Subject: Three-jaw air gripper for our catalogue

Hello,

We sell grippers and small cylinders to machine shops that load lathes with a small robot. They keep asking for a three-jaw pneumatic parallel gripper that centres round parts, holding them from outside or inside, with a 10 mm hole clear through the middle for a pusher or blow-off. We expect to sell 1,200 a year.

It joins our 40 mm bore size. Stroke is 8 mm on diameter. At 0.5 MPa, 30 mm out along the fingers, each jaw should push outward with 118 N, and the closed grip should carry 1.5 kg by friction alone. Parts should return to the same centre within 0.05 mm. It runs 60 cycles a minute on filtered air from a 5/2 valve, 0.1 to 0.6 MPa, at -10 to 60 °C.

Robot wrists are small: at most 650 g without fingers, 75 mm high, and 95 mm across with the jaws open.

It must fit what customers already own:
- Adapter plate: 42 mm spigot, 2 to 3 mm high; three screws on a 53 mm circle, M5 from below or M4 from above; a 4 mm dowel on the same circle, midway between two screws.
- Fingers: two M4 screws 12 mm apart, an 8 mm wide slot that fits over the jaw, and a 3 mm cross key midway. Each jaw also takes our optional dust cover, whose lip is 2 mm wide and 1 mm deep.
- Air: two M5 ports.
- Sensing: two optional 4 mm round magnetic switches, for open and closed.

We are a turning and milling shop. We cannot nitride, and there is no money for dies or moulds. Works cost should stay under 80 euros, so that a small shop can buy one without a meeting.

Regards,
Product manager

---

**What the grip has to deliver**

The 40 mm bore fixes the air force. The other figures follow from it.

- Opening: 118 N a jaw at 0.5 MPa becomes 118 × 6/5 = 142 N at 0.6 MPa.
- Closing: I take friction 0.1 at the fingers and a safety factor of 2. Then 1.5 × 9.81 × 2 / 0.1 = 294 N, or 98 N a jaw.
- Tilting: the finger load acts 47 mm above the middle of the jaw's foot, so 142 × 47 = 6.7 N·m.
- Time: 60 cycles a minute leaves half a second each way.

**One drive for three jaws**

| Layout | Result within the brief |
|---|---|
| Three radial cylinders | 118 N needs at least a 17.3 mm bore each, before friction. Nothing ties the jaws together, so they do not centre. |
| One piston, three bell cranks | Centres, but adds at least three levers and three pivots to make and fit. |
| One piston, one wedge cam | Centres, drives both ways, and adds one piece. Chosen. |

The cam has three inclined T-tracks, each holding a hook on a jaw. Track floors push the jaws out as the piston rises; lips pull them in as it falls.

**A clear hole through a cylinder**

A fixed tube, 11.5 mm outside and 10 mm inside, runs through piston and cam. A tube made in one with the piston would save one static seal, but would rise 5.4 mm past the finger face on opening. The fixed tube ends level with that face.

- Opening area is π/4 × (40² − 11.5²) = 1,153 mm², giving 576 N at 0.5 MPa.
- The rod is 19.9 mm. Closing area is π/4 × (40² − 19.9²) = 946 mm², giving 473 N.
- A 25 mm rod would cut that to 383 N, and the closing grip would fall below 98 N a jaw.
- An 18 mm rod would leave only about 1 mm of wall over the M16 thread inside it.

**The wedge angle**

Seal drag is about 18 N, which leaves (576 − 18)/3 = 186 N of thrust for each jaw. That thrust also presses the jaw into its guide, costing at least 0.15 × 186 = 28 N. With friction 0.15 on the wedge too:

| Angle from the axis | Piston stroke for 4 mm, before play | Cam height left in the head, before play | Jaw force, before finger tilt |
|---|---|---|---|
| 30° | 6.9 mm | 6.3 mm | 206 N |
| 38° | 5.1 mm | 8.1 mm | 148 N |
| 45° | 4.0 mm | 9.2 mm | 109 N |

45° misses 118 N before tilt is counted. 30° takes height from the cam. I choose 38°. With a 30 mm finger I estimate 127 N opening and 102 N closing, both still to be tested.

**Hooks that can be milled**

Hook and track have 0.12 mm of play, so both can be milled to size without grinding, which serves the cost aim. Air holds one flank in contact. The price is 0.12 / cos 38° = 0.15 mm of each jaw's stroke. The foot's 0.05 mm of lift in its slot takes another 0.05 × tan 38° = 0.04 mm.

With a piston stroke of 4 / tan 38° = 5.12 mm, the jaws would therefore open only 7.6 mm on diameter. Winning back 0.19 mm takes 0.19 / tan 38° = 0.24 mm of piston travel. I add 0.3 mm, to cover tolerances, so the piston travels 5.42 mm and the cam is 7.8 mm high.

About 4.7 mm of hook is engaged at either end of travel. The opening force on a track floor at 0.6 MPa is at most 692 / 3 / sin 38° = 375 N, about 10 MPa on the contact.

Each jaw's foot is 15.92 × 6.92 mm and slides directly in a 16 × 7 mm T-slot, with about 0.05 mm of play after coating. Rollers or liners would add pieces and cost.

**Splitting piston from cam**

The cam is 35 mm across and cannot pass the 20 mm rod passage, so it screws into the hollow rod with an M16 × 1 hub. It has three arms because the end-plate screws stand between them on a 32 mm circle.

The piston stops on the cap below and on the bore's ceiling above. Even against the ceiling, 841 mm² stays open to air: 84 N at 0.1 MPa, against an estimated 55 N of breakaway drag.

**Pieces and how they are made**

At 1,200 a year without dies, everything is cut from bar or sheet.

| Piece | Material | Process and what it asks |
|---|---|---|
| Body | 6061-T6 | Turned; bore, cap seat and rod passage in one chucking, so all open toward the base or lie in line; hard anodised |
| Guide | 6061-T6 | Turned and milled; straight T-slots open at the rim; hard anodised |
| Jaw (3) | 16MnCr5 | Milled, thinly case hardened, foot ground, phosphated |
| Cam | 16MnCr5 | Turned, tracks milled to size, thinly case hardened, phosphated |
| Piston with rod | 6061-T6 | Turned, hard anodised, rod polished |
| Cap | 6061-T6 | Turned, hard anodised |
| Tube | stainless 304 | Reamed while thick, turned thin, ground, polished |
| End plate | stainless 304 | Laser cut, countersunk |

Case hardening gives the wedge its hard face, since nitriding is not available.

Bought parts are the screws, a locating pin, two circlips, NBR seals, a bonded magnet ring and a label.

**Air and switches**

Each M5 port feeds its chamber through a 2 mm drilling. The lower one rises at 15° to open above the cap's gasket. At 50 mm/s the piston draws 1,153 × 50 = 58 cm³/s, or about 18 m/s in the drilling. The two hoses leave 22° to each side of one jaw; the switch slots are on the opposite side. There are no cables in the gripper.

**Holding the head on**

At 0.6 MPa the wedge lifts the guide with up to 692 N, or 231 N on each of three M4 screws. Tightened to 1.4 N·m, each clamps with about 1.4 / (0.2 × 0.004) = 1,750 N.

From below, the retaining ring's groove would leave about 0.5 mm of wall beside a head's counterbore. The screws therefore go in from above, through the empty jaw slots.

**Assembly and service**

1. Rod seal and pin go into the body, then the guide and its screws.
2. The jaws slide in and stand 8.2 mm out. The cam drops onto their hooks and, pressed home, draws them in.
3. The end plate goes on.
4. The piston, with seals and magnet, enters from below and is screwed onto the cam with a pin spanner.
5. Cap and tube go in together, then the retaining ring and the label.

Removing the retaining ring frees the cap and tube with their seals; the piston then unscrews from the cam for its own. The sliding faces are greased at assembly.

**Check against the brief**

| Target | Verdict |
|---|---|
| 40 mm bore, 10 mm clear hole | Met |
| 8 mm stroke on diameter | Met at nominal sizes, 8.1 mm after play: 2 × (5.42 × tan 38° − 0.19). That spares 0.06 mm of piston stroke. Anodising would take 0.075 mm over six faces, so the drawings must give these lengths after coating, and their tolerances must be added up before release |
| 118 N a jaw, opening | To be tested; estimate 127 N |
| 1.5 kg by friction | To be tested; estimate 102 N against 98 N |
| Same centre within 0.05 mm | To be tested |
| 60 cycles a minute | To be tested with the valve; 0.1 s each way at 50 mm/s |
| 0.1 to 0.6 MPa | To be tested at the low end |
| -10 to 60 °C | To be tested; NBR seals chosen for it |
| 650 g | Met, 570 g |
| 75 mm high | Met, 64 mm |
| 95 mm across, open | Met, 82.8 mm over the jaws' corners |
| Adapter, fingers, dust cover, ports | Met: 42 H9 seat with 3.35 mm free for the 3 mm spigot; M5 threads that pass M4, and a 4 mm dowel hole, on 53 mm; jaw 8 h9 with M4 threads 12 mm apart and a 3 H9 key slot; groove 2 × 1 mm; two M5 ports |
| Switches | Slots fit; signal to be tested |
| Under 80 euros | Not costed; served by bar stock, milled hooks and plain slides |

The trade-offs are mine:

- The closing margin is thin. At friction 0.17 I estimate 96 N, just under the need. This stays open: if tests show friction that high, the wedge needs a smaller angle and the piston a longer stroke.
- The bevel thins the slots' lips to 2.2 mm at the rim, where a long finger loads them. This needs a proof load.
- The slots have no wipers, so dirty work needs the dust cover.
- Grip is lost when the air is, and a part could drop. The manual therefore asks the customer for a pilot-operated check valve in each hose, close to the port, to trap the air in the gripping chamber; how long this holds 1.5 kg and whether the valves open at 0.1 MPa must be tested, and the pair adds to the customer's cost and needs a manual release, for use before service.

design.py (build123d, millimetres) builds the pieces and their assembly, and ends with product, the parts list, where each made piece names the folder of its shop programs. Its other words: bodies: what moves as one, the first standing still; joins: how the copies of a body hold; joints: a tree, each at 0 in the pose drawn; flexible: thin and springy; stops: copies that meet at the end of a range; loops: pins that close a linkage; cables: drawn only; order: each copy with the way it comes from, and how far; show: about six seconds of the product at work; along: threaded on before the wire is fixed; in_place: wound, tied or threaded where it sits; yearly: how many are made in a year; spec: the ratings, loads, sizes and flows of such a product; aside: pushed off its place meanwhile; drives: what moves each axis; tools: tool points with their payload.

FILE: design.py
"""Three-jaw pneumatic centring gripper: 40 mm bore, 10 mm through hole, 8 mm stroke on diameter, drawn closed."""
from math import cos, radians, sin, sqrt, tan

from build123d import *


# ---- General
JAW_ANGLES = (-90, 30, 150)
HOLE_ANGLES = tuple(angle + 60 for angle in JAW_ANGLES)
EDGE = 0.3  # broken edges
LEAD_IN = 0.5  # chamfers that lead one piece into another
SEAL_LEAD = 20  # degrees, where a seal slides on
DRILL_POINT = 140  # degrees, at the bottom of blind holes
REAM_STOCK, REAM_CLEAR = 0.2, 1  # a reamed hole is drilled so much smaller and deeper
PITCH = {3: 0.5, 4: 0.7, 5: 0.8}  # ISO metric coarse
SLIDE_PLAY = 0.08  # ground steel in its guide, before coating
RUN_PLAY = 0.1  # on diameter, beside a seal, before anodising
PILOT_PLAY = 0.1  # on diameter, before anodising
ANODISE, PHOSPHATE = 0.025, 0.003  # the coats; anodising grows outward by half its thickness
SEAT_TOLERANCE, FINGER_TOLERANCE, KEY_TOLERANCE = 0.062, 0.036, 0.025  # ISO 286 IT9 at 42, 8 and 3

# ---- Wedge drive
JAW_STROKE = 4  # each jaw, outward from closed
WEDGE = 38  # degrees from the centre line
PLAY_STROKE = 0.3  # the piston's extra travel, which makes up for the play of hooks and feet
PISTON_STROKE = JAW_STROKE / tan(radians(WEDGE)) + PLAY_STROKE
JAW_TRAVEL = PISTON_STROKE * tan(radians(WEDGE))  # each jaw as drawn, before play is taken off
HEADROOM = 0.3  # cam and hooks under the end plate

# ---- Seals in stock metric sizes, and their grooves
PISTON_SEAL_BORE, PISTON_SEAL_T, PISTON_SEAL_W = 31, 2.5, 3  # double-acting pneumatic Z seal
PISTON_SEAL_WEB, PISTON_SEAL_SLIT = 0.8, 0.6
ROD_SEAL_D, ROD_SEAL_T, ROD_SEAL_W = 25, 3, 3.5  # pneumatic U-cup
ROD_SEAL_HEEL, ROD_SEAL_LIP, HEEL_PLAY = 1.2, 0.7, 0.15
SEAL_PRELOAD = 0.25  # each bead or lip is sprung so far by the face that it seals on
CORD, CORD_W, CAP_GASKET_BORE = 1.5, 2, 39.5  # O-rings of tube and cap
TUBE_SEAL_DEPTH, GASKET_DEPTH = 1.34, 1.2
GASKET_LEAD = 0.4  # a bore that takes a gasket is opened so far at its mouth

# ---- Body
BODY_D, BODY_H, BASE_CHAMFER = 62, 37, 0.5
BORE_D = 40
ROD_D = 20
SEAT_D = 42  # H9: seats the cap and centres the gripper on an adapter's spigot 2 to 3 high
SEAT_CUT_D = SEAT_D + SEAT_TOLERANCE / 2 + ANODISE  # in the middle of H9 once anodised
MOUTH_LEAD = 30  # degrees, leads the cap gasket and the spigot into the seat
RING_Z, RING_T, RING_GROOVE_D, RING_GROOVE_W = 3.8, 1.75, 44.5, 1.85  # DIN 472 42 x 1.75, with its edge margin
RING_BACK, RING_LUG, RING_EYE, RING_GAP = 4.1, 5.9, 2.5, 7
PILOT_D, PILOT_H = 42, 2  # centres the guide
THROAT_L = 11.8  # so deep the bore is eased, and the piston seal passes clear of the lower airway
ROD_SEAL_Z = 32.5  # lower flank of its groove
BOLT_CIRCLE = 53
MOUNT_THREAD, MOUNT_THREAD_L = 5, 10  # M5 from below; M4 bolts from above pass its core
M4_CLEAR, MOUNT_CLEAR_L = 4.5, 24  # ISO 273, from the top face
DOWEL_D, DOWEL_L, DOWEL_ANGLE = 4, 4, -90  # H9, for an ISO 2338 pin in the adapter
PIN_D, PIN_L, PIN_ANGLE = 3, 8, 0  # ISO 2338 m6, clocks the guide
PIN_SUNK, PIN_GRIP, PIN_PLAY = 5, 0.02, 0.03
PORT_SPLAY = 22  # degrees to each side of the front jaw
OPEN_PORT_Z, CLOSE_PORT_Z = 9, 28.3
PORTS = ((JAW_ANGLES[0] + PORT_SPLAY, OPEN_PORT_Z), (JAW_ANGLES[0] - PORT_SPLAY, CLOSE_PORT_Z))
PORT_THREAD, SPOT_D, SPOT_DEPTH = 5, 10, 1  # M5 x 0.8 air ports
PORT_THREAD_L, PORT_DRILL_L, AIRWAY_D = 5.5, 7, 2
AIRWAY_SLANT, AIRWAY_DROP = 15, 0.9  # the lower airway is drilled from below its port's middle and rises over the cap
SWITCH_D, SWITCH_CIRCLE, SWITCH_MOUTH = 4.3, 56, 3  # C-slots for 4 mm round switches, opposite the ports
SWITCH_ANGLES = tuple(angle + 180 for angle, _ in PORTS)
LABEL_W, LABEL_H, LABEL_T, LABEL_Z, LABEL_CORNER = 12, 24, 0.1, 10.5, 0.8

# ---- Guide
GUIDE_D, GUIDE_H = 73, 18
BEVEL_W, BEVEL_ANGLE, RIM_CHAMFER = 4, 30, 0.8
SLOT_W, SLOT_H, SLOT_Z = 16, 7, 6.5  # the wide part of a T-slot and its floor
SLOT_NECK_W, RELIEF_DEPTH = 8.3, 0.6
MOUNT_BORE_D = 8  # for ISO 4762 M4 heads
MOUNT_BORE_L = 8
PILOT_RECESS = 2.2
POCKET_GAP, POCKET_R, POCKET_CORNER = 1.5, 18.5, 4.5  # room round the cam
GUIDE_SCREW, GUIDE_SCREW_L, GUIDE_SCREW_SEAT, GUIDE_SCREW_BORE = 4, 10, 2.2, 7.5  # ISO 4762 under each jaw
GUIDE_THREAD_L, GUIDE_DRILL_L = 9.5, 11.5
SOCKET_HEAD_D, SOCKET_HEAD_H, SOCKET_KEY, SOCKET_DEPTH = 7, 4, 3, 2.2
PIN_HOLE_L = 4

# ---- End plate
PLATE_D, PLATE_PLAY = 42, 0.4
PLATE_T = 2
NOTCH_W, NOTCH_R, NOTCH_CORNER = 8.6, 14.5, 0.5
PLATE_HOLE_D = 12.2
PLATE_SCREW, PLATE_SCREW_CIRCLE, PLATE_SCREW_HEAD, COUNTERSINK_D = 3, 32, 5.5, 6.3  # ISO 7046 M3 in an ISO 15065 countersink
PLATE_SCREW_L, M3_CLEAR, PLATE_THREAD_L, PLATE_DRILL_L = 8, 3.6, 7.5, 9
CROSS_W, CROSS_L = 0.8, 3.2
CROSS_DEPTH = 1.8

# ---- Jaw
JAW_L, JAW_RISE = 21, 9
FINGER_W, FINGER_KEY = 8, 3  # 8 h9 locates the finger, 3 H9 keys it
JAW_W = FINGER_W - FINGER_TOLERANCE / 2 - 2 * PHOSPHATE  # in the middle of h9 once coated
JAW_R = GUIDE_D / 2 - JAW_L  # inner end when closed
FOOT_W, FOOT_H = SLOT_W - SLIDE_PLAY, SLOT_H - SLIDE_PLAY
FOOT_CORNER = 0.5  # chamfer on the foot's outer corners
JAW_H = GUIDE_H - SLOT_Z + JAW_RISE
KEY_W, KEY_DEPTH = FINGER_KEY + KEY_TOLERANCE / 2 + 2 * PHOSPHATE, 2  # in the middle of H9 once coated
FINGER_THREAD, FINGER_PITCH = 4, 12  # two M4 x 0.7
FINGER_THREAD_L, FINGER_DRILL_L = 8, 9.5
FINGER_HOLES = (JAW_L / 2 - FINGER_PITCH / 2, JAW_L / 2 + FINGER_PITCH / 2)
BOOT_DROP, BOOT_W, BOOT_DEPTH, BOOT_CORNER = 3, 2, 1, 0.5  # groove for the optional dust cover
NOSE_L = 9  # the hook's reach under the end plate
NOSE_LEAD = 1  # chamfer on both sides of its tip, which finds the cam's track
NOSE_CORNER = (FOOT_W - JAW_W) / 2 + NOSE_LEAD
NOSE_H = GUIDE_H - PLATE_T - HEADROOM - SLOT_Z
HOOK_WEB_W, HOOK_GROOVE_W = 4, 3
# The roots of hook and track are as sharp as the T-slot cutters leave them

# ---- Cam
CAM_D, ARM_W, CROTCH_R, CAM_BORE = 35, 14, 16, 11.8
CAM_LIFT = 0.5  # above the body's pilot when closed
TRACK_R = 7.43  # where a track's floor meets the top face
TRACK_W, TRACK_H, TRACK_NECK_W, LIP_T = 8.4, 3, 4.6, 2.5
LIP_LEAD = 2  # chamfer under the rim: it blunts the lips' ends and lets a hook's tip pass beneath them
HOOK_PLAY = 0.12  # hook and track are milled to size and stay as hardened
HOOK_T = TRACK_H - HOOK_PLAY
HUB_THREAD, HUB_PITCH, HUB_L = 16, 1, 20.5  # M16 x 1, one diameter engaged
HUB_PILOT_D, HUB_PILOT_L, HUB_RELIEF_D, HUB_RELIEF_W = 16.5, 2, 14.6, 2

# ---- Piston
PISTON_D, PISTON_T = BORE_D - RUN_PLAY, 10.3
STOP_D, STOP_H = 23, 13  # the hub that meets the bore's ceiling
PISTON_SEAL_Z, TUBE_SEAL_Z = 1.5, 1.5  # lower flanks of their grooves
MAGNET_W, MAGNET_T = 3, 5
MAGNET_Z, MAGNET_GROOVE_D, MAGNET_GROOVE_W = 5.7, 29.5, 3.3
ROD_PILOT_L, ROD_THREAD_L, ROD_CORE_L = 2.5, 21.5, 23
SPANNER_D, SPANNER_L, SPANNER_CIRCLE = 3, 4, 24  # for a pin spanner

# ---- Cap and tube
CAP_D, CAP_T, CAP_BOSS_D, CAP_H, CAP_PLAY = SEAT_D - RUN_PLAY, 4.3, 20, 6, 0.2
TUBE_D, TUBE_BORE, TUBE_RISE = 11.5, 10, 9  # through hole 10 H10
TUBE_EDGE = 0.15  # inside the top end
TUBE_SEAT_D, COLLAR_D, COLLAR_T = 14, 16, 1
TUBE_FOOT_D = TUBE_SEAT_D - PILOT_PLAY
COLLAR_RECESS_D, COLLAR_RECESS_L = 16.5, 1.2
CAP_GASKET_Z, TUBE_GASKET_Z = 1.5, 3.9  # lower flanks of their grooves, on the cap and on the tube's foot
CLIP_T, CLIP_GROOVE_D, CLIP_GROOVE_W, CLIP_MARGIN = 1, 13.4, 1.1, 1.5  # DIN 471 14 x 1
CLIP_RECESS_D, CLIP_RECESS_L = 24, 0.5  # keeps the tube's foot above the adapter's spigot
CLIP_PLAY = 0.1  # between the cap and the clip's groove
CLIP_BACK, CLIP_LUG, CLIP_EYE, CLIP_GAP = 2.1, 3.5, 1.7, 1.5
RING_TAPER = 0.2  # both circlips narrow toward their lugs

# ---- Heights above the base, jaws closed
CAP_Z = RING_Z + RING_T
RING_TOP_Z = RING_Z + RING_GROOVE_W
SEAT_L = CAP_Z + CAP_T + CAP_PLAY
PISTON_Z = CAP_Z + CAP_H
CEILING_Z = PISTON_Z + STOP_H + PISTON_STROKE
TOP_Z = BODY_H + GUIDE_H
PLATE_Z = TOP_Z - PLATE_T
JAW_Z = BODY_H + SLOT_Z + SLIDE_PLAY / 2
CAM_Z = BODY_H + PILOT_H + CAM_LIFT
CAM_H = round(PLATE_Z - HEADROOM - PISTON_STROKE - CAM_Z, 1)
PISTON_L = CAM_Z - PISTON_Z
CLIP_TOP_Z = CAP_Z + CLIP_RECESS_L - CLIP_PLAY
TUBE_Z = CLIP_TOP_Z - CLIP_GROOVE_W - CLIP_MARGIN
TUBE_L = TOP_Z + TUBE_RISE - TUBE_Z
COLLAR_Z = PISTON_Z - COLLAR_RECESS_L - TUBE_Z  # on the tube

# ---- The wedge: square to a track's floor, down along it, and the middle of the hook's face in the jaw
WEDGE_NORMAL = Vector(cos(radians(WEDGE)), 0, sin(radians(WEDGE)))
WEDGE_WAY = Vector(sin(radians(WEDGE)), 0, -cos(radians(WEDGE)))
TRACK_AT = Vector(TRACK_R, 0, CAM_H)
HOOK_AT = TRACK_AT + Vector(-JAW_R, 0, CAM_Z - JAW_Z) + WEDGE_NORMAL * HOOK_PLAY / 2

ON_FLOOR = (Align.CENTER, Align.CENTER, Align.MIN)
CORNER = (Align.MIN, Align.MIN)
UPRIGHT = (Align.CENTER, Align.MIN)
OUTWARD = (Align.MIN, Align.CENTER)


def polar(radius, angle, z=0):
    return (radius * cos(radians(angle)), radius * sin(radians(angle)), z)


def core(thread):
    """Tap drill of a coarse thread."""
    return round(thread - PITCH[thread], 1)


def point_length(d):
    return d / 2 / tan(radians(DRILL_POINT / 2))


def seal_ramp(rise, angle=SEAL_LEAD):
    """Length of a seal's lead-in."""
    return rise / tan(radians(angle))


def drilled(*steps, mouth=EDGE):
    """The room of a blind hole under z = 0: (diameter, depth) steps, a chamfered mouth and the drill's point."""
    outline, top = [(0, 0), (steps[0][0] / 2 + mouth, 0)], mouth
    for d, depth in steps:
        outline += [(d / 2, -top), (d / 2, -depth)]
        top = depth
    with BuildPart() as hole:
        with BuildSketch(Plane.XZ):
            Polygon(*outline, (0, -top - point_length(steps[-1][0])), align=None)
        revolve(axis=Axis.Z)
    return hole.part


def tapped(thread, length, depth):
    return drilled((thread, length), (core(thread), depth))


def reamed(nominal, depth, over=0):
    return drilled((nominal + over, depth), (nominal - REAM_STOCK, depth + REAM_CLEAR))


def rims(part, *places):
    """The circular edges round the centre line at these (diameter, height) places."""
    circles = part.edges().filter_by(GeomType.CIRCLE)
    return [edge for edge in circles for d, z in places if abs(edge.radius - d / 2) < 1e-3 and (edge.arc_center - Vector(0, 0, z)).length < 1e-3]


def groove(inner_d, outer_d, z, width):
    """Section of a turned groove."""
    with BuildSketch(Plane.XZ) as section:
        with Locations((inner_d / 2, z)):
            Rectangle((outer_d - inner_d) / 2, width, align=CORNER)
    return section.sketch


def three_arms(width, length, crotch, corner=0):
    """Outline with one arm toward each jaw and round crotches between them."""
    with BuildSketch() as outline:
        with PolarLocations(0, 3, JAW_ANGLES[0]):
            Rectangle(length, width, align=OUTWARD)
        if corner:
            fillet(outline.vertices().sort_by_distance((0, 0, 0))[3:], corner)
        fillet(outline.vertices().sort_by_distance((0, 0, 0))[:3], crotch)
    return outline.sketch


def port_plane(angle, z):
    return Plane(origin=polar(BODY_D / 2 - SPOT_DEPTH, angle, z), z_dir=polar(1, angle))


def lower_airway():
    """Where the slanted drill passes the opening port's spot face, and the way that it runs."""
    angle, z = PORTS[0]
    slant = radians(AIRWAY_SLANT)
    return Plane(origin=polar(BODY_D / 2 - SPOT_DEPTH, angle, z - AIRWAY_DROP), z_dir=polar(-cos(slant), angle, sin(slant)))


def make_body():
    """Cylinder, open at the base, with the rod passage in its top wall."""
    top = BODY_H + PILOT_H
    port = tapped(PORT_THREAD, PORT_THREAD_L, PORT_DRILL_L)
    with BuildPart() as body:
        with BuildSketch(Plane.XZ):
            Polygon((SEAT_CUT_D / 2 + GASKET_LEAD, 0), (BODY_D / 2, 0), (BODY_D / 2, BODY_H), ((PILOT_D - PILOT_PLAY) / 2, BODY_H), ((PILOT_D - PILOT_PLAY) / 2, top),
                    (ROD_D / 2, top), (ROD_D / 2, CEILING_Z), (BORE_D / 2, CEILING_Z), (BORE_D / 2, THROAT_L + seal_ramp(LEAD_IN)),
                    (BORE_D / 2 + LEAD_IN, THROAT_L), (BORE_D / 2 + LEAD_IN, SEAT_L), (SEAT_CUT_D / 2, SEAT_L),
                    (SEAT_CUT_D / 2, seal_ramp(GASKET_LEAD, MOUTH_LEAD)), align=None)
        revolve(axis=Axis.Z)
        chamfer(rims(body, (BODY_D, 0)), BASE_CHAMFER)
        chamfer(rims(body, (BODY_D, BODY_H), (PILOT_D - PILOT_PLAY, top), (ROD_D, top)), EDGE)
        chamfer(rims(body, (ROD_D, CEILING_Z)), LEAD_IN)
        # Grooves for the retaining ring and the rod seal
        revolve(groove(SEAT_D, RING_GROOVE_D, RING_Z, RING_GROOVE_W), Axis.Z, mode=Mode.SUBTRACT)
        revolve(groove(ROD_D, ROD_SEAL_D, ROD_SEAL_Z, ROD_SEAL_W), Axis.Z, mode=Mode.SUBTRACT)
        # The cap gasket leaves the ring's groove by a ramp on the unloaded flank
        with BuildSketch(Plane.XZ), Locations((SEAT_CUT_D / 2, RING_TOP_Z)):
            Polygon((0, 0), (LEAD_IN, 0), (0, seal_ramp(LEAD_IN)), align=None)
        revolve(axis=Axis.Z, mode=Mode.SUBTRACT)
        # Base: mounting holes and dowel hole
        with Locations(*[Location(polar(BOLT_CIRCLE / 2, angle), (180, 0, 0)) for angle in HOLE_ANGLES]):
            add(tapped(MOUNT_THREAD, MOUNT_THREAD_L, top), mode=Mode.SUBTRACT)
        with Locations(Location(polar(BOLT_CIRCLE / 2, DOWEL_ANGLE), (180, 0, 0))):
            add(reamed(DOWEL_D, DOWEL_L), mode=Mode.SUBTRACT)
        # Top face: room for the mounting bolts, threads for the guide screws and the pin's seat
        with Locations(*[polar(BOLT_CIRCLE / 2, angle, BODY_H) for angle in HOLE_ANGLES]):
            add(drilled((M4_CLEAR, MOUNT_CLEAR_L)), mode=Mode.SUBTRACT)
        with Locations(*[polar(BOLT_CIRCLE / 2, angle, BODY_H) for angle in JAW_ANGLES]):
            add(tapped(GUIDE_SCREW, GUIDE_THREAD_L, GUIDE_DRILL_L), mode=Mode.SUBTRACT)
        with Locations(polar(BOLT_CIRCLE / 2, PIN_ANGLE, BODY_H)):
            add(reamed(PIN_D, PIN_SUNK, -PIN_GRIP), mode=Mode.SUBTRACT)
        # Air ports in spot faces, each with a drilling into its chamber
        with Locations(*[port_plane(angle, z) for angle, z in PORTS]):
            Cylinder(SPOT_D / 2, 2 * SPOT_DEPTH, align=ON_FLOOR, mode=Mode.SUBTRACT)
            add(port, mode=Mode.SUBTRACT)
        with Locations(lower_airway(), port_plane(*PORTS[1])):
            Cylinder(AIRWAY_D / 2, BODY_D - BORE_D, mode=Mode.SUBTRACT)
        # Switch slots
        with BuildSketch():
            with Locations(*[Location(polar(SWITCH_CIRCLE / 2, angle), angle) for angle in SWITCH_ANGLES]):
                Circle(SWITCH_D / 2)
                Rectangle(SWITCH_D, SWITCH_MOUTH, align=OUTWARD)
        extrude(amount=BODY_H, mode=Mode.SUBTRACT)
    return body.part


def make_guide():
    """Head with three radial T-slots round the cam's pocket."""
    recess_z = GUIDE_H - PLATE_T
    with BuildPart() as guide:
        with BuildSketch(Plane.XZ):
            Polygon((0, PILOT_RECESS), (PILOT_D / 2, PILOT_RECESS), (PILOT_D / 2, 0), (GUIDE_D / 2, 0),
                    (GUIDE_D / 2, GUIDE_H - BEVEL_W * tan(radians(BEVEL_ANGLE))), (GUIDE_D / 2 - BEVEL_W, GUIDE_H),
                    (PLATE_D / 2, GUIDE_H), (PLATE_D / 2, recess_z), (0, recess_z), align=None)
        revolve(axis=Axis.Z)
        chamfer(rims(guide, (GUIDE_D, 0)), RIM_CHAMFER)
        chamfer(rims(guide, (PLATE_D, GUIDE_H)), EDGE)
        chamfer(rims(guide, (PILOT_D, 0)), LEAD_IN)
        # Pocket for the cam
        extrude(three_arms(ARM_W + 2 * POCKET_GAP, POCKET_R, CROTCH_R - POCKET_GAP, POCKET_CORNER), GUIDE_H, dir=(0, 0, 1), mode=Mode.SUBTRACT)
        chamfer(guide.faces().filter_by(Plane.XY).filter_by_position(Axis.Z, recess_z, recess_z)[0].inner_wires()[0].edges(), LEAD_IN)
        # T-slots, relieved under the middle of each foot
        with BuildSketch(*[Plane(origin=polar(JAW_R, angle), x_dir=polar(1, angle + 90), z_dir=polar(1, angle)) for angle in JAW_ANGLES]):
            with Locations((0, SLOT_Z)):
                Rectangle(SLOT_W, SLOT_H, align=UPRIGHT)
            with Locations((0, SLOT_Z - RELIEF_DEPTH)):
                Rectangle(SLOT_NECK_W, GUIDE_H, align=UPRIGHT)
        extrude(amount=GUIDE_D / 2, mode=Mode.SUBTRACT)
        # Counterbored mounting holes
        with Locations(*[polar(BOLT_CIRCLE / 2, angle, GUIDE_H) for angle in HOLE_ANGLES]):
            add(drilled((MOUNT_BORE_D, MOUNT_BORE_L), (M4_CLEAR, GUIDE_H)), mode=Mode.SUBTRACT)
        # Seats of the guide screws, threads of the plate screws and the pin's hole
        with Locations(*[polar(BOLT_CIRCLE / 2, angle, SLOT_Z) for angle in JAW_ANGLES]):
            CounterBoreHole(M4_CLEAR / 2, GUIDE_SCREW_BORE / 2, SLOT_Z - GUIDE_SCREW_SEAT)
        with Locations(*[polar(PLATE_SCREW_CIRCLE / 2, angle, recess_z) for angle in HOLE_ANGLES]):
            add(tapped(PLATE_SCREW, PLATE_THREAD_L, PLATE_DRILL_L), mode=Mode.SUBTRACT)
        with Locations(Location(polar(BOLT_CIRCLE / 2, PIN_ANGLE), (180, 0, 0))):
            add(reamed(PIN_D, PIN_HOLE_L, PIN_PLAY), mode=Mode.SUBTRACT)
    return guide.part


def wedge_plane(origin, angle=0):
    """Across the wedge of the jaw at that angle: x is sideways, y stands square to the sliding face."""
    return Plane(origin=origin.rotate(Axis.Z, angle), x_dir=polar(1, angle + 90), z_dir=WEDGE_WAY.rotate(Axis.Z, angle))


def make_jaw():
    """T-section slide along x, from its inner end; the hook reaches inward under the end plate."""
    with BuildPart() as jaw:
        with BuildSketch(Plane.YZ.offset(-NOSE_L)) as section:
            Rectangle(FOOT_W, FOOT_H, align=UPRIGHT)
            chamfer(section.vertices(), EDGE)
            Rectangle(JAW_W, NOSE_H, align=UPRIGHT)
        extrude(amount=NOSE_L + JAW_L)
        with BuildSketch(Plane.XY.offset(NOSE_H)):
            Rectangle(JAW_L, JAW_W, align=OUTWARD)
        extrude(amount=JAW_H - NOSE_H)
        with BuildSketch() as plan:
            with Locations((-NOSE_L, 0)):
                Rectangle(NOSE_L + JAW_L, FOOT_W, align=OUTWARD)
            chamfer(plan.vertices().group_by(Axis.X)[-1], FOOT_CORNER)
            chamfer(plan.vertices().group_by(Axis.X)[0], NOSE_CORNER)
        extrude(amount=JAW_H, mode=Mode.INTERSECT)
        # Finger face: key slot and two threads
        with Locations((JAW_L / 2, 0, JAW_H)):
            Box(KEY_W, JAW_W, 2 * KEY_DEPTH, mode=Mode.SUBTRACT)
        chamfer(jaw.edges().group_by(Axis.Z)[-1], EDGE)
        with Locations(*[(x, 0, JAW_H) for x in FINGER_HOLES]):
            add(tapped(FINGER_THREAD, FINGER_THREAD_L, FINGER_DRILL_L), mode=Mode.SUBTRACT)
        # Groove all round for a dust cover
        with BuildSketch(Plane.XY.offset(JAW_H - BOOT_DROP)):
            with Locations((JAW_L / 2, 0)):
                Rectangle(JAW_L, JAW_W)
                RectangleRounded(JAW_L - 2 * BOOT_DEPTH, JAW_W - 2 * BOOT_DEPTH, BOOT_CORNER, mode=Mode.SUBTRACT)
        extrude(amount=-BOOT_W, mode=Mode.SUBTRACT)
        # Inclined T-hook
        with BuildSketch(wedge_plane(HOOK_AT)):
            with Locations((0, HOOK_T + HOOK_GROOVE_W)):
                Rectangle(2 * FOOT_W, JAW_L, align=(Align.CENTER, Align.MAX))
            Rectangle(JAW_W, HOOK_T, align=UPRIGHT, mode=Mode.SUBTRACT)
            Rectangle(HOOK_WEB_W, HOOK_T + HOOK_GROOVE_W, align=UPRIGHT, mode=Mode.SUBTRACT)
        extrude(amount=JAW_L, both=True, mode=Mode.SUBTRACT)
    return jaw.part


def make_cam():
    """Three-armed wedge with inclined T-tracks, on a threaded hub"""
    pilot_d, thread_z = HUB_PILOT_D - PILOT_PLAY, -HUB_PILOT_L - HUB_RELIEF_W
    with BuildPart() as cam:
        Cylinder(CAM_D / 2, CAM_H, align=ON_FLOOR)
        chamfer(rims(cam, (CAM_D, 0)), LIP_LEAD)
        extrude(three_arms(ARM_W, CAM_D, CROTCH_R), CAM_H, dir=(0, 0, 1), mode=Mode.INTERSECT)
        with BuildSketch(Plane.XZ):
            Polygon((0, 0), (0, -HUB_L), (HUB_THREAD / 2, -HUB_L), (HUB_THREAD / 2, thread_z), (HUB_RELIEF_D / 2, thread_z),
                    (HUB_RELIEF_D / 2, -HUB_PILOT_L), (pilot_d / 2, -HUB_PILOT_L), (pilot_d / 2, 0), align=None)
        revolve(axis=Axis.Z)
        Hole(CAM_BORE / 2)
        chamfer(rims(cam, (HUB_THREAD, -HUB_L)), (HUB_THREAD - HUB_RELIEF_D) / 2)
        chamfer(rims(cam, (CAM_BORE, -HUB_L), (CAM_BORE, CAM_H)), EDGE)
        chamfer(rims(cam, (pilot_d, -HUB_PILOT_L)), (pilot_d - HUB_THREAD) / 2)
        with BuildSketch(*[wedge_plane(TRACK_AT, angle) for angle in JAW_ANGLES]):
            Rectangle(TRACK_W, TRACK_H, align=UPRIGHT)
            Rectangle(TRACK_NECK_W, TRACK_H + LIP_T, align=UPRIGHT)
            with Locations((0, TRACK_H + LIP_T)):
                Rectangle(SLOT_W, CAM_H, align=UPRIGHT)
        extrude(amount=CAM_D / 2, both=True, mode=Mode.SUBTRACT)
    return cam.part


def make_piston():
    """Hollow piston and rod in one"""
    rod_d, bore_d, core_d = ROD_D - RUN_PLAY, TUBE_D + RUN_PLAY, HUB_THREAD - HUB_PITCH
    with BuildPart() as piston:
        with BuildSketch(Plane.XZ):
            Polygon((bore_d / 2, 0), (PISTON_D / 2, 0), (PISTON_D / 2, PISTON_T), (STOP_D / 2, PISTON_T), (STOP_D / 2, STOP_H), (rod_d / 2, STOP_H),
                    (rod_d / 2, PISTON_L - seal_ramp(LEAD_IN)), (rod_d / 2 - LEAD_IN, PISTON_L), (HUB_PILOT_D / 2, PISTON_L),
                    (HUB_PILOT_D / 2, PISTON_L - ROD_PILOT_L), (HUB_THREAD / 2, PISTON_L - ROD_PILOT_L), (HUB_THREAD / 2, PISTON_L - ROD_THREAD_L),
                    (core_d / 2, PISTON_L - ROD_THREAD_L), (core_d / 2, PISTON_L - ROD_CORE_L), (bore_d / 2, PISTON_L - ROD_CORE_L), align=None)
        revolve(axis=Axis.Z)
        chamfer(rims(piston, (PISTON_D, 0), (STOP_D, STOP_H), (HUB_PILOT_D, PISTON_L), (bore_d, PISTON_L - ROD_CORE_L)), EDGE)
        chamfer(rims(piston, (PISTON_D, PISTON_T), (bore_d, 0)), LEAD_IN)
        # Grooves for the piston seal, the magnet and the tube seal
        revolve(groove(PISTON_SEAL_BORE, BORE_D, PISTON_SEAL_Z, PISTON_SEAL_W), Axis.Z, mode=Mode.SUBTRACT)
        revolve(groove(MAGNET_GROOVE_D, BORE_D, MAGNET_Z, MAGNET_GROOVE_W), Axis.Z, mode=Mode.SUBTRACT)
        revolve(groove(TUBE_D, TUBE_D + 2 * TUBE_SEAL_DEPTH, TUBE_SEAL_Z, CORD_W), Axis.Z, mode=Mode.SUBTRACT)
        with Locations(Plane.XY.rotated((180, 0, 0))), PolarLocations(SPANNER_CIRCLE / 2, 2):
            add(drilled((SPANNER_D, SPANNER_L)), mode=Mode.SUBTRACT)
    return piston.part


def make_cap():
    """Closes the bore, carries the tube and stops the piston"""
    recess_z = CAP_H - COLLAR_RECESS_L
    with BuildPart() as cap:
        with BuildSketch(Plane.XZ):
            Polygon((TUBE_SEAT_D / 2, CLIP_RECESS_L), (CLIP_RECESS_D / 2, CLIP_RECESS_L), (CLIP_RECESS_D / 2, 0), (CAP_D / 2, 0), (CAP_D / 2, CAP_T),
                    (CAP_BOSS_D / 2, CAP_T), (CAP_BOSS_D / 2, CAP_H), (COLLAR_RECESS_D / 2, CAP_H), (COLLAR_RECESS_D / 2, recess_z),
                    (TUBE_SEAT_D / 2 + GASKET_LEAD, recess_z), (TUBE_SEAT_D / 2, recess_z - seal_ramp(GASKET_LEAD)), align=None)
        revolve(axis=Axis.Z)
        chamfer(rims(cap, (CAP_D, CAP_T), (CAP_BOSS_D, CAP_H), (COLLAR_RECESS_D, CAP_H), (CLIP_RECESS_D, 0)), EDGE)
        revolve(groove(SEAT_D - 2 * GASKET_DEPTH, SEAT_D, CAP_GASKET_Z, CORD_W), Axis.Z, mode=Mode.SUBTRACT)
    return cap.part


def make_tube():
    """Fixed centre tube, with a ramp for the tube seal at its top."""
    with BuildPart() as tube:
        with BuildSketch(Plane.XZ):
            Polygon((TUBE_BORE / 2, 0), (TUBE_FOOT_D / 2, 0), (TUBE_FOOT_D / 2, COLLAR_Z), (COLLAR_D / 2, COLLAR_Z),
                    (COLLAR_D / 2, COLLAR_Z + COLLAR_T), (TUBE_D / 2, COLLAR_Z + COLLAR_T), (TUBE_D / 2, TUBE_L - seal_ramp(EDGE)),
                    (TUBE_D / 2 - EDGE, TUBE_L), (TUBE_BORE / 2, TUBE_L), align=None)
        revolve(axis=Axis.Z)
        chamfer(rims(tube, (TUBE_FOOT_D, 0), (TUBE_BORE, 0)), EDGE)
        chamfer(rims(tube, (TUBE_BORE, TUBE_L)), TUBE_EDGE)
        # The gasket sits on the foot, behind the clip's groove, so that it is squeezed only on the cap's ramp
        revolve(groove(CLIP_GROOVE_D, TUBE_SEAT_D, CLIP_MARGIN, CLIP_GROOVE_W), Axis.Z, mode=Mode.SUBTRACT)
        revolve(groove(TUBE_SEAT_D - 2 * GASKET_DEPTH, TUBE_SEAT_D, TUBE_GASKET_Z, CORD_W), Axis.Z, mode=Mode.SUBTRACT)
    return tube.part


def make_end_plate():
    """Covers the cam, notched for the jaws."""
    with BuildPart() as plate:
        with BuildSketch():
            Circle((PLATE_D - PLATE_PLAY) / 2)
            Circle(PLATE_HOLE_D / 2, mode=Mode.SUBTRACT)
            with PolarLocations(NOTCH_R, 3, JAW_ANGLES[0]):
                RectangleRounded(PLATE_D / 2, NOTCH_W, NOTCH_CORNER, align=OUTWARD, mode=Mode.SUBTRACT)
        extrude(amount=PLATE_T)
        with Locations(*[polar(PLATE_SCREW_CIRCLE / 2, angle, PLATE_T) for angle in HOLE_ANGLES]):
            CounterSinkHole(M3_CLEAR / 2, COUNTERSINK_D / 2, counter_sink_angle=90)
    return plate.part


def make_plate_screw():
    """ISO 7046 countersunk screw with a cross recess; z = 0 is the top of its head."""
    rim, r = (COUNTERSINK_D - PLATE_SCREW_HEAD) / 2, PLATE_SCREW / 2
    with BuildPart() as screw:
        with BuildSketch(Plane.XZ):
            Polygon((0, 0), (0, -PLATE_SCREW_L), (r - EDGE, -PLATE_SCREW_L), (r, EDGE - PLATE_SCREW_L), (r, r - COUNTERSINK_D / 2),
                    (PLATE_SCREW_HEAD / 2, -rim), (PLATE_SCREW_HEAD / 2, 0), align=None)
        revolve(axis=Axis.Z)
        with BuildSketch(Plane.XZ, Plane.YZ):
            Polygon((-CROSS_L / 2, 0), (-CROSS_W / 2, -CROSS_DEPTH), (CROSS_W / 2, -CROSS_DEPTH), (CROSS_L / 2, 0), align=None)
        extrude(amount=CROSS_W / 2, both=True, mode=Mode.SUBTRACT)
    return screw.part


def make_guide_screw():
    """ISO 4762 M4 socket screw"""
    with BuildPart() as screw:
        Cylinder(SOCKET_HEAD_D / 2, SOCKET_HEAD_H, align=ON_FLOOR)
        Cylinder(GUIDE_SCREW / 2, GUIDE_SCREW_L, align=(Align.CENTER, Align.CENTER, Align.MAX))
        chamfer(rims(screw, (SOCKET_HEAD_D, SOCKET_HEAD_H), (GUIDE_SCREW, -GUIDE_SCREW_L)), EDGE)
        with BuildSketch(Plane.XY.offset(SOCKET_HEAD_H)):
            RegularPolygon(SOCKET_KEY / 2, 6, major_radius=False)
        extrude(amount=-SOCKET_DEPTH, mode=Mode.SUBTRACT)
    return screw.part


def make_pin():
    """ISO 2338 parallel pin"""
    with BuildPart() as pin:
        Cylinder(PIN_D / 2, PIN_L, align=ON_FLOOR)
        chamfer(pin.edges().filter_by(GeomType.CIRCLE), EDGE)
    return pin.part


def lug_eyes(radius, lug, gap):
    """Where the pliers take a circlip, on each side of its gap."""
    y = (gap + lug) / 2 - EDGE
    return [(sqrt(radius ** 2 - y ** 2), side * y) for side in (1, -1)]


def make_retaining_ring():
    """DIN 472 ring as it sits in its groove"""
    taper = RING_BACK * RING_TAPER
    eyes = lug_eyes(SEAT_D / 2 - RING_LUG / 2, RING_LUG, RING_GAP)
    with BuildPart() as ring:
        with BuildSketch():
            Circle(RING_GROOVE_D / 2)
            with Locations((taper, 0)):
                Circle(RING_GROOVE_D / 2 - RING_BACK + taper, mode=Mode.SUBTRACT)
            with Locations(*eyes):
                Circle(RING_LUG / 2)
                Circle(RING_EYE / 2, mode=Mode.SUBTRACT)
            Rectangle(SEAT_D, RING_GAP, align=OUTWARD, mode=Mode.SUBTRACT)
        extrude(amount=RING_T)
    return ring.part


def make_tube_clip():
    """DIN 471 ring as it sits in its groove"""
    taper = CLIP_BACK * RING_TAPER
    eyes = lug_eyes(CLIP_GROOVE_D / 2 + CLIP_LUG / 2 - EDGE, CLIP_LUG, CLIP_GAP)
    with BuildPart() as clip:
        with BuildSketch():
            with Locations((-taper, 0)):
                Circle(CLIP_GROOVE_D / 2 + CLIP_BACK - taper)
            with Locations(*eyes):
                Circle(CLIP_LUG / 2)
                Circle(CLIP_EYE / 2, mode=Mode.SUBTRACT)
            Circle(CLIP_GROOVE_D / 2, mode=Mode.SUBTRACT)
            Rectangle(TUBE_SEAT_D, CLIP_GAP, align=OUTWARD, mode=Mode.SUBTRACT)
        extrude(amount=CLIP_T)
    return clip.part


def make_magnet():
    """Rubber-bonded split ring, wound into the piston's groove from one end; its split is left out"""
    with BuildPart() as magnet:
        revolve(groove(MAGNET_GROOVE_D, MAGNET_GROOVE_D + 2 * MAGNET_T, 0, MAGNET_W), Axis.Z)
    return magnet.part


def make_piston_seal():
    """Pneumatic Z seal: a round sliding bead and a seated one, sprung apart by the web between two slits"""
    middle, height = (PISTON_SEAL_BORE + BORE_D) / 4, (BORE_D - PISTON_SEAL_BORE) / 2 + 2 * SEAL_PRELOAD
    with BuildPart() as seal:
        with BuildSketch(Plane.XZ):
            with Locations((middle, 0)):
                SlotOverall(height, PISTON_SEAL_T)
            with Locations(*[(middle + side * (PISTON_SEAL_WEB + PISTON_SEAL_SLIT) / 2, side * PISTON_SEAL_WEB) for side in (1, -1)]):
                SlotOverall(PISTON_SEAL_T, PISTON_SEAL_SLIT, rotation=90, mode=Mode.SUBTRACT)
        revolve(axis=Axis.Z)
    return seal.part


def make_rod_seal():
    """Pneumatic U-cup; its lips point down, toward the air, and z = 0 is its heel"""
    inner, outer = ROD_D / 2, ROD_SEAL_D / 2
    with BuildPart() as seal:
        with BuildSketch(Plane.XZ):
            Polygon((inner + HEEL_PLAY, 0), (inner + HEEL_PLAY, -ROD_SEAL_HEEL), (inner - SEAL_PRELOAD, EDGE - ROD_SEAL_T), (inner - SEAL_PRELOAD + ROD_SEAL_LIP, -ROD_SEAL_T),
                    (inner + HEEL_PLAY + ROD_SEAL_LIP, -ROD_SEAL_HEEL), (outer - HEEL_PLAY - ROD_SEAL_LIP, -ROD_SEAL_HEEL), (outer + SEAL_PRELOAD - ROD_SEAL_LIP, -ROD_SEAL_T),
                    (outer + SEAL_PRELOAD, EDGE - ROD_SEAL_T), (outer - HEEL_PLAY, -ROD_SEAL_HEEL), (outer - HEEL_PLAY, 0), align=None)
        revolve(axis=Axis.Z)
    return seal.part


def make_o_ring(bore, cord):
    """NBR O-ring"""
    with BuildPart() as ring:
        Torus((bore + cord) / 2, cord / 2)
    return ring.part


def make_label():
    """Blank type label with round corners, wrapped on the body about +x."""
    with BuildPart() as label:
        with BuildSketch(Plane.YZ):
            RectangleRounded(LABEL_W, LABEL_H, LABEL_CORNER, align=UPRIGHT)
        extrude(amount=BODY_D)
        revolve(groove(BODY_D, BODY_D + 2 * LABEL_T, -1, LABEL_H + 2).rotate(Axis.Z, 180), Axis.Z, mode=Mode.INTERSECT)
    return label.part


if __name__ == "__main__":
    jaw, plate_screw, guide_screw = make_jaw(), make_plate_screw(), make_guide_screw()
    assembly = Compound(children=[
        Location((0, 0, 0)) * make_body(),  # Body-1
        Location((0, 0, BODY_H)) * make_guide(),  # Guide-1
        *[Location(polar(JAW_R, angle, JAW_Z), angle) * jaw for angle in JAW_ANGLES],  # Jaw
        Location((0, 0, CAM_Z)) * make_cam(),  # Cam-1
        Location((0, 0, PISTON_Z)) * make_piston(),  # Piston-1
        Location((0, 0, CAP_Z)) * make_cap(),  # Cap-1
        Location((0, 0, TUBE_Z)) * make_tube(),  # Tube-1
        Location((0, 0, PLATE_Z)) * make_end_plate(),  # End plate-1
        *[Location(polar(PLATE_SCREW_CIRCLE / 2, angle, TOP_Z), angle) * plate_screw for angle in HOLE_ANGLES],  # Plate screw
        *[Location(polar(BOLT_CIRCLE / 2, angle, BODY_H + GUIDE_SCREW_SEAT)) * guide_screw for angle in JAW_ANGLES],  # Guide screw
        Location(polar(BOLT_CIRCLE / 2, PIN_ANGLE, BODY_H - PIN_SUNK)) * make_pin(),  # Pin-1
        Location((0, 0, RING_Z)) * make_retaining_ring(),  # Retaining ring-1
        Location((0, 0, CLIP_TOP_Z - CLIP_T)) * make_tube_clip(),  # Tube clip-1
        Location((0, 0, PISTON_Z + MAGNET_Z + (MAGNET_GROOVE_W - MAGNET_W) / 2)) * make_magnet(),  # Magnet-1
        Location((0, 0, PISTON_Z + PISTON_SEAL_Z + PISTON_SEAL_W / 2)) * make_piston_seal(),  # Piston seal-1
        Location((0, 0, ROD_SEAL_Z + ROD_SEAL_W)) * make_rod_seal(),  # Rod seal-1
        Location((0, 0, PISTON_Z + TUBE_SEAL_Z + CORD_W / 2)) * make_o_ring(TUBE_D, CORD),  # Tube seal-1
        Location((0, 0, CAP_Z + CAP_GASKET_Z + CORD_W / 2)) * make_o_ring(CAP_GASKET_BORE, CORD),  # Cap gasket-1
        Location((0, 0, TUBE_Z + TUBE_GASKET_Z + CORD_W / 2)) * make_o_ring(TUBE_D, CORD),  # Tube gasket-1
        Location((0, 0, LABEL_Z), JAW_ANGLES[0]) * make_label(),  # Label-1
    ])

UP, DOWN = [0, 0, 1], [0, 0, -1]
JAWS = list(enumerate(JAW_ANGLES, 1))
HOOK_MIDDLE = TRACK_AT + Vector(0, 0, CAM_Z) + WEDGE_NORMAL * TRACK_H / 2 + WEDGE_WAY * TRACK_H
FINGER_L = 30  # the grip is rated so far out along the user's fingers
TOOL_Z = TOP_Z + JAW_RISE + FINGER_L
OPENING_N, OPENING_THRUST = 118, 575  # one jaw's force and the piston's push at 0.5 MPa
MOST_BAR = 6  # the highest supply pressure
HOOK_ENTRY = 8.2  # the jaws stand so far out, within 1 either way, while the cam drops onto their hooks
HOOK_LIFT = HOOK_ENTRY / tan(radians(WEDGE))  # so far above its place the cam then has all three hooks in its tracks
UNDER_CAM = ["Body-1", "Rod seal-1", "Pin-1", "Guide-1", *[f"Guide screw-{n}" for n, _ in JAWS]]

product = {
    "name": "Three-jaw pneumatic gripper, 40 mm bore, with through hole",
    "yearly": 1200,
    "pieces": {
        "Body": {"folder": "body", "material": "aluminium 6061-T6", "finish": "hard anodised aluminium"},
        "Guide": {"folder": "guide", "material": "aluminium 6061-T6", "finish": "hard anodised aluminium"},
        "Jaw": {"folder": "jaw", "material": "case-hardening steel 16MnCr5", "finish": "#756c65 steel"},
        "Cam": {"folder": "cam", "material": "case-hardening steel 16MnCr5", "finish": "#756c65 steel",
                "threads": [{"male": True, "d": HUB_THREAD, "pitch": HUB_PITCH, "from": [0, 0, -HUB_L], "to": [0, 0, -HUB_PILOT_L - HUB_RELIEF_W]}]},
        "Piston": {"folder": "piston", "material": "aluminium 6061-T6", "finish": "hard anodised aluminium",
                   "threads": [{"male": False, "d": HUB_THREAD, "pitch": HUB_PITCH, "from": [0, 0, PISTON_L - ROD_PILOT_L], "to": [0, 0, PISTON_L - ROD_THREAD_L]}]},
        "Cap": {"folder": "cap", "material": "aluminium 6061-T6", "finish": "hard anodised aluminium"},
        "Tube": {"folder": "tube", "material": "stainless steel 304", "finish": "polished stainless steel"},
        "End plate": {"folder": "end_plate", "material": "stainless steel 304", "finish": "#8d8782 steel"},
        "Plate screw": {"bought": f"ISO7046 M{PLATE_SCREW}x{PLATE_SCREW_L} countersunk screw, cross recess", "material": "steel", "finish": "nickel steel", "grams": 0.5,
                        "threads": [{"male": True, "d": PLATE_SCREW, "pitch": PITCH[PLATE_SCREW], "from": [0, 0, -PLATE_T], "to": [0, 0, -PLATE_SCREW_L]}]},
        "Guide screw": {"bought": f"ISO4762 M{GUIDE_SCREW}x{GUIDE_SCREW_L}", "finish": "nickel steel"},
        "Pin": {"bought": f"ISO2338 {PIN_D}x{PIN_L}", "finish": "stainless steel"},
        "Retaining ring": {"bought": f"DIN 472 internal circlip {SEAT_D} x {RING_T}", "material": "spring steel", "finish": "nickel steel", "grams": 5.4, "flexible": True},
        "Tube clip": {"bought": f"DIN 471 external circlip {TUBE_SEAT_D} x {CLIP_T}", "material": "spring steel", "finish": "nickel steel", "grams": 0.6, "flexible": True},
        # The magnet is ferrite powder in a rubber binder
        "Magnet": {"bought": f"rubber-bonded ferrite magnet ring, split, {MAGNET_GROOVE_D + 2 * MAGNET_T} x {MAGNET_GROOVE_D} x {MAGNET_W}, magnetised axially, 0.24 T",
                   "material": "rubber NBR", "finish": "dark brown rubber", "grams": 5.8},
        # Seals, bore, rod, tube, wedge and T-slots are greased for life with lithium-soap pneumatic grease, NLGI 2. Seals are drawn unsqueezed
        "Piston seal": {"bought": f"pneumatic piston seal, double-acting Z profile, {BORE_D} x {PISTON_SEAL_BORE} x {PISTON_SEAL_T}", "material": "rubber NBR",
                        "finish": "black rubber", "grams": 1.2},
        "Rod seal": {"bought": f"pneumatic rod lip seal, U-cup, {ROD_D} x {ROD_SEAL_D} x {ROD_SEAL_T}", "material": "rubber NBR", "finish": "black rubber", "grams": 0.4},
        "Tube seal": {"bought": f"ORING {TUBE_D}x{CORD}", "material": "rubber NBR"},
        "Cap gasket": {"bought": f"ORING {CAP_GASKET_BORE}x{CORD}", "material": "rubber NBR"},
        "Tube gasket": {"bought": f"ORING {TUBE_D}x{CORD}", "material": "rubber NBR"},
        "Label": {"bought": f"self-adhesive polyester label {LABEL_W} x {LABEL_H}", "material": "PET", "finish": "#e2e2e2 plastic", "grams": 0.04},
    },
    "bodies": {
        "frame": ["Body-1"],
        "piston": ["Piston-1", "Cam-1", "Magnet-1", "Piston seal-1", "Tube seal-1"],
        **{f"jaw {n}": [f"Jaw-{n}"] for n, _ in JAWS},
    },
    # The hub's thread and all six screws are also set with removable thread locker
    "joins": [["Pin-1", "Body-1", "press"], ["Label-1", "Body-1", "glue"]],
    "joints": [
        {"name": "piston", "type": "slide", "on": "frame", "moves": "piston", "at": [0, 0, PISTON_Z], "axis": UP, "range": [0, PISTON_STROKE]},
        *[{"name": f"jaw {n}", "type": "slide", "on": "frame", "moves": f"jaw {n}", "at": polar(JAW_R + JAW_L / 2, angle, JAW_Z + FOOT_H / 2),
           "axis": polar(1, angle), "range": [0, JAW_TRAVEL]} for n, angle in JAWS],
    ],
    "loops": [{"type": "slot", "between": ["piston", f"jaw {n}"], "at": HOOK_MIDDLE.rotate(Axis.Z, angle), "axis": polar(1, angle + 90),
               "along": WEDGE_WAY.rotate(Axis.Z, angle)} for n, angle in JAWS],
    "stops": [{"joint": "piston", "at": 0, "between": ["Piston-1", "Cap-1"]}, {"joint": "piston", "at": PISTON_STROKE, "between": ["Piston-1", "Body-1"]}],
    # Rated: the closing pull at 0.5 MPa on 946 mm2. Peak: the opening push at 0.6 MPa on 1153 mm2.
    "drives": [{"joint": "piston", "by": ["Body-1", "Piston-1"], "rated": 470, "peak": 690, "speed": 50, "brake": False}],
    # The work hangs by friction between the user's three fingers, on the centre line, and reaches the guide through the jaws
    "tools": [{"on": "Guide-1", "at": [0, 0, TOOL_Z], "payload_kg": 1.5}],
    # Supply: filtered air at 0.1 to 0.6 MPa from the machine's 5/2 valve. The lower port opens the jaws, the upper one closes them.
    # The unit has no electric part; the magnet and the two slots serve the user's optional 24 V solid-state switches.
    "cables": [],
    "order": [
        {"put": ["Body-1"]},
        {"put": ["Rod seal-1"], "from": UP, "travel": 15},
        {"put": ["Pin-1"], "from": UP, "travel": 15},
        {"put": ["Guide-1"], "from": UP, "travel": 15},
        {"put": [f"Guide screw-{n}" for n, _ in JAWS], "from": UP, "travel": 30},
        *[{"put": [f"Jaw-{n}"], "from": polar(1, angle), "travel": 35} for n, angle in JAWS],
        # The cam drops straight until the hooks are in its tracks, while it and the body are still HOOK_LIFT apart; pressed home, it draws the jaws in.
        # Without a gauge: hold the cam's underside 0.5 below the hooks' tops, and push each jaw in under the lips until it stops on its track's floor.
        {"put": ["Cam-1"], "from": UP, "travel": 40,
         "aside": {**{copy: [0, 0, -HOOK_LIFT] for copy in UNDER_CAM}, **{f"Jaw-{n}": polar(HOOK_ENTRY, angle, -HOOK_LIFT) for n, angle in JAWS}}},
        {"put": ["End plate-1"], "from": UP, "travel": 20},
        {"put": [f"Plate screw-{n}" for n, _ in JAWS], "from": UP, "travel": 20},
        # The piston seal and both gaskets are greased and slid into their grooves over thin fitting cones
        {"group": "piston", "steps": [
            {"put": ["Piston-1"]},
            {"put": ["Magnet-1"], "in_place": "wound"},
            {"put": ["Piston seal-1"], "from": DOWN, "travel": 10},
            {"put": ["Tube seal-1"], "from": DOWN, "travel": 10}]},
        # Over its last 18 mm the piston is screwed onto the cam's hub with a pin spanner
        {"put": ["@piston"], "from": DOWN, "travel": 45},
        {"group": "tube", "steps": [
            {"put": ["Tube-1"]},
            {"put": ["Tube gasket-1"], "from": DOWN, "travel": 10}]},
        {"group": "cap", "steps": [
            {"put": ["Cap-1"]},
            {"put": ["Cap gasket-1"], "from": UP, "travel": 10},
            {"put": ["@tube"], "from": UP, "travel": 15},
            {"put": ["Tube clip-1"], "from": DOWN, "travel": 10}]},
        {"put": ["@cap"], "from": DOWN, "travel": 70},
        {"put": ["Retaining ring-1"], "from": DOWN, "travel": 10},
        {"put": ["Label-1"], "from": polar(1, JAW_ANGLES[0]), "travel": 15},
    ],
    "show": [{"move": {"piston": lift}, "seconds": seconds} for seconds in (1.2, 1, 0.8) for lift in (PISTON_STROKE, 0)],
    "spec": {
        "size": [GUIDE_D, GUIDE_D, TOP_Z + JAW_RISE],
        "grams": 570,  # without fingers
        "mates": [["Body-1", f"M{PORT_THREAD}"], ["Body-1", f"PCD {BOLT_CIRCLE}"], *[[f"Jaw-{n}", f"M{FINGER_THREAD}"] for n, _ in JAWS]],
        "work": [{"drive": "piston", "by": "fluid", "out": "jaw 1", "travel": JAW_TRAVEL, "newtons": 3 * OPENING_N, "rated": OPENING_THRUST}],
        "loads": [{"in": "Body-1", "bar": MOST_BAR},
                  *[{"on": f"Jaw-{n}", "newtons": round(OPENING_N * MOST_BAR / 5), "way": polar(-1, angle), "at": polar(JAW_R + JAW_L / 2, angle, TOOL_Z)} for n, angle in JAWS]],
        "flows": [{"of": "air", "bar": MOST_BAR, "in": polar(BODY_D / 2 - 2 * SPOT_DEPTH, angle, z), "out": polar(BORE_D / 2 - 3, angle, chamber), "bore": AIRWAY_D}
                  for (angle, z), chamber in zip(PORTS, ((CAP_Z + CAP_T + PISTON_Z) / 2, CLOSE_PORT_Z))],
    },
}
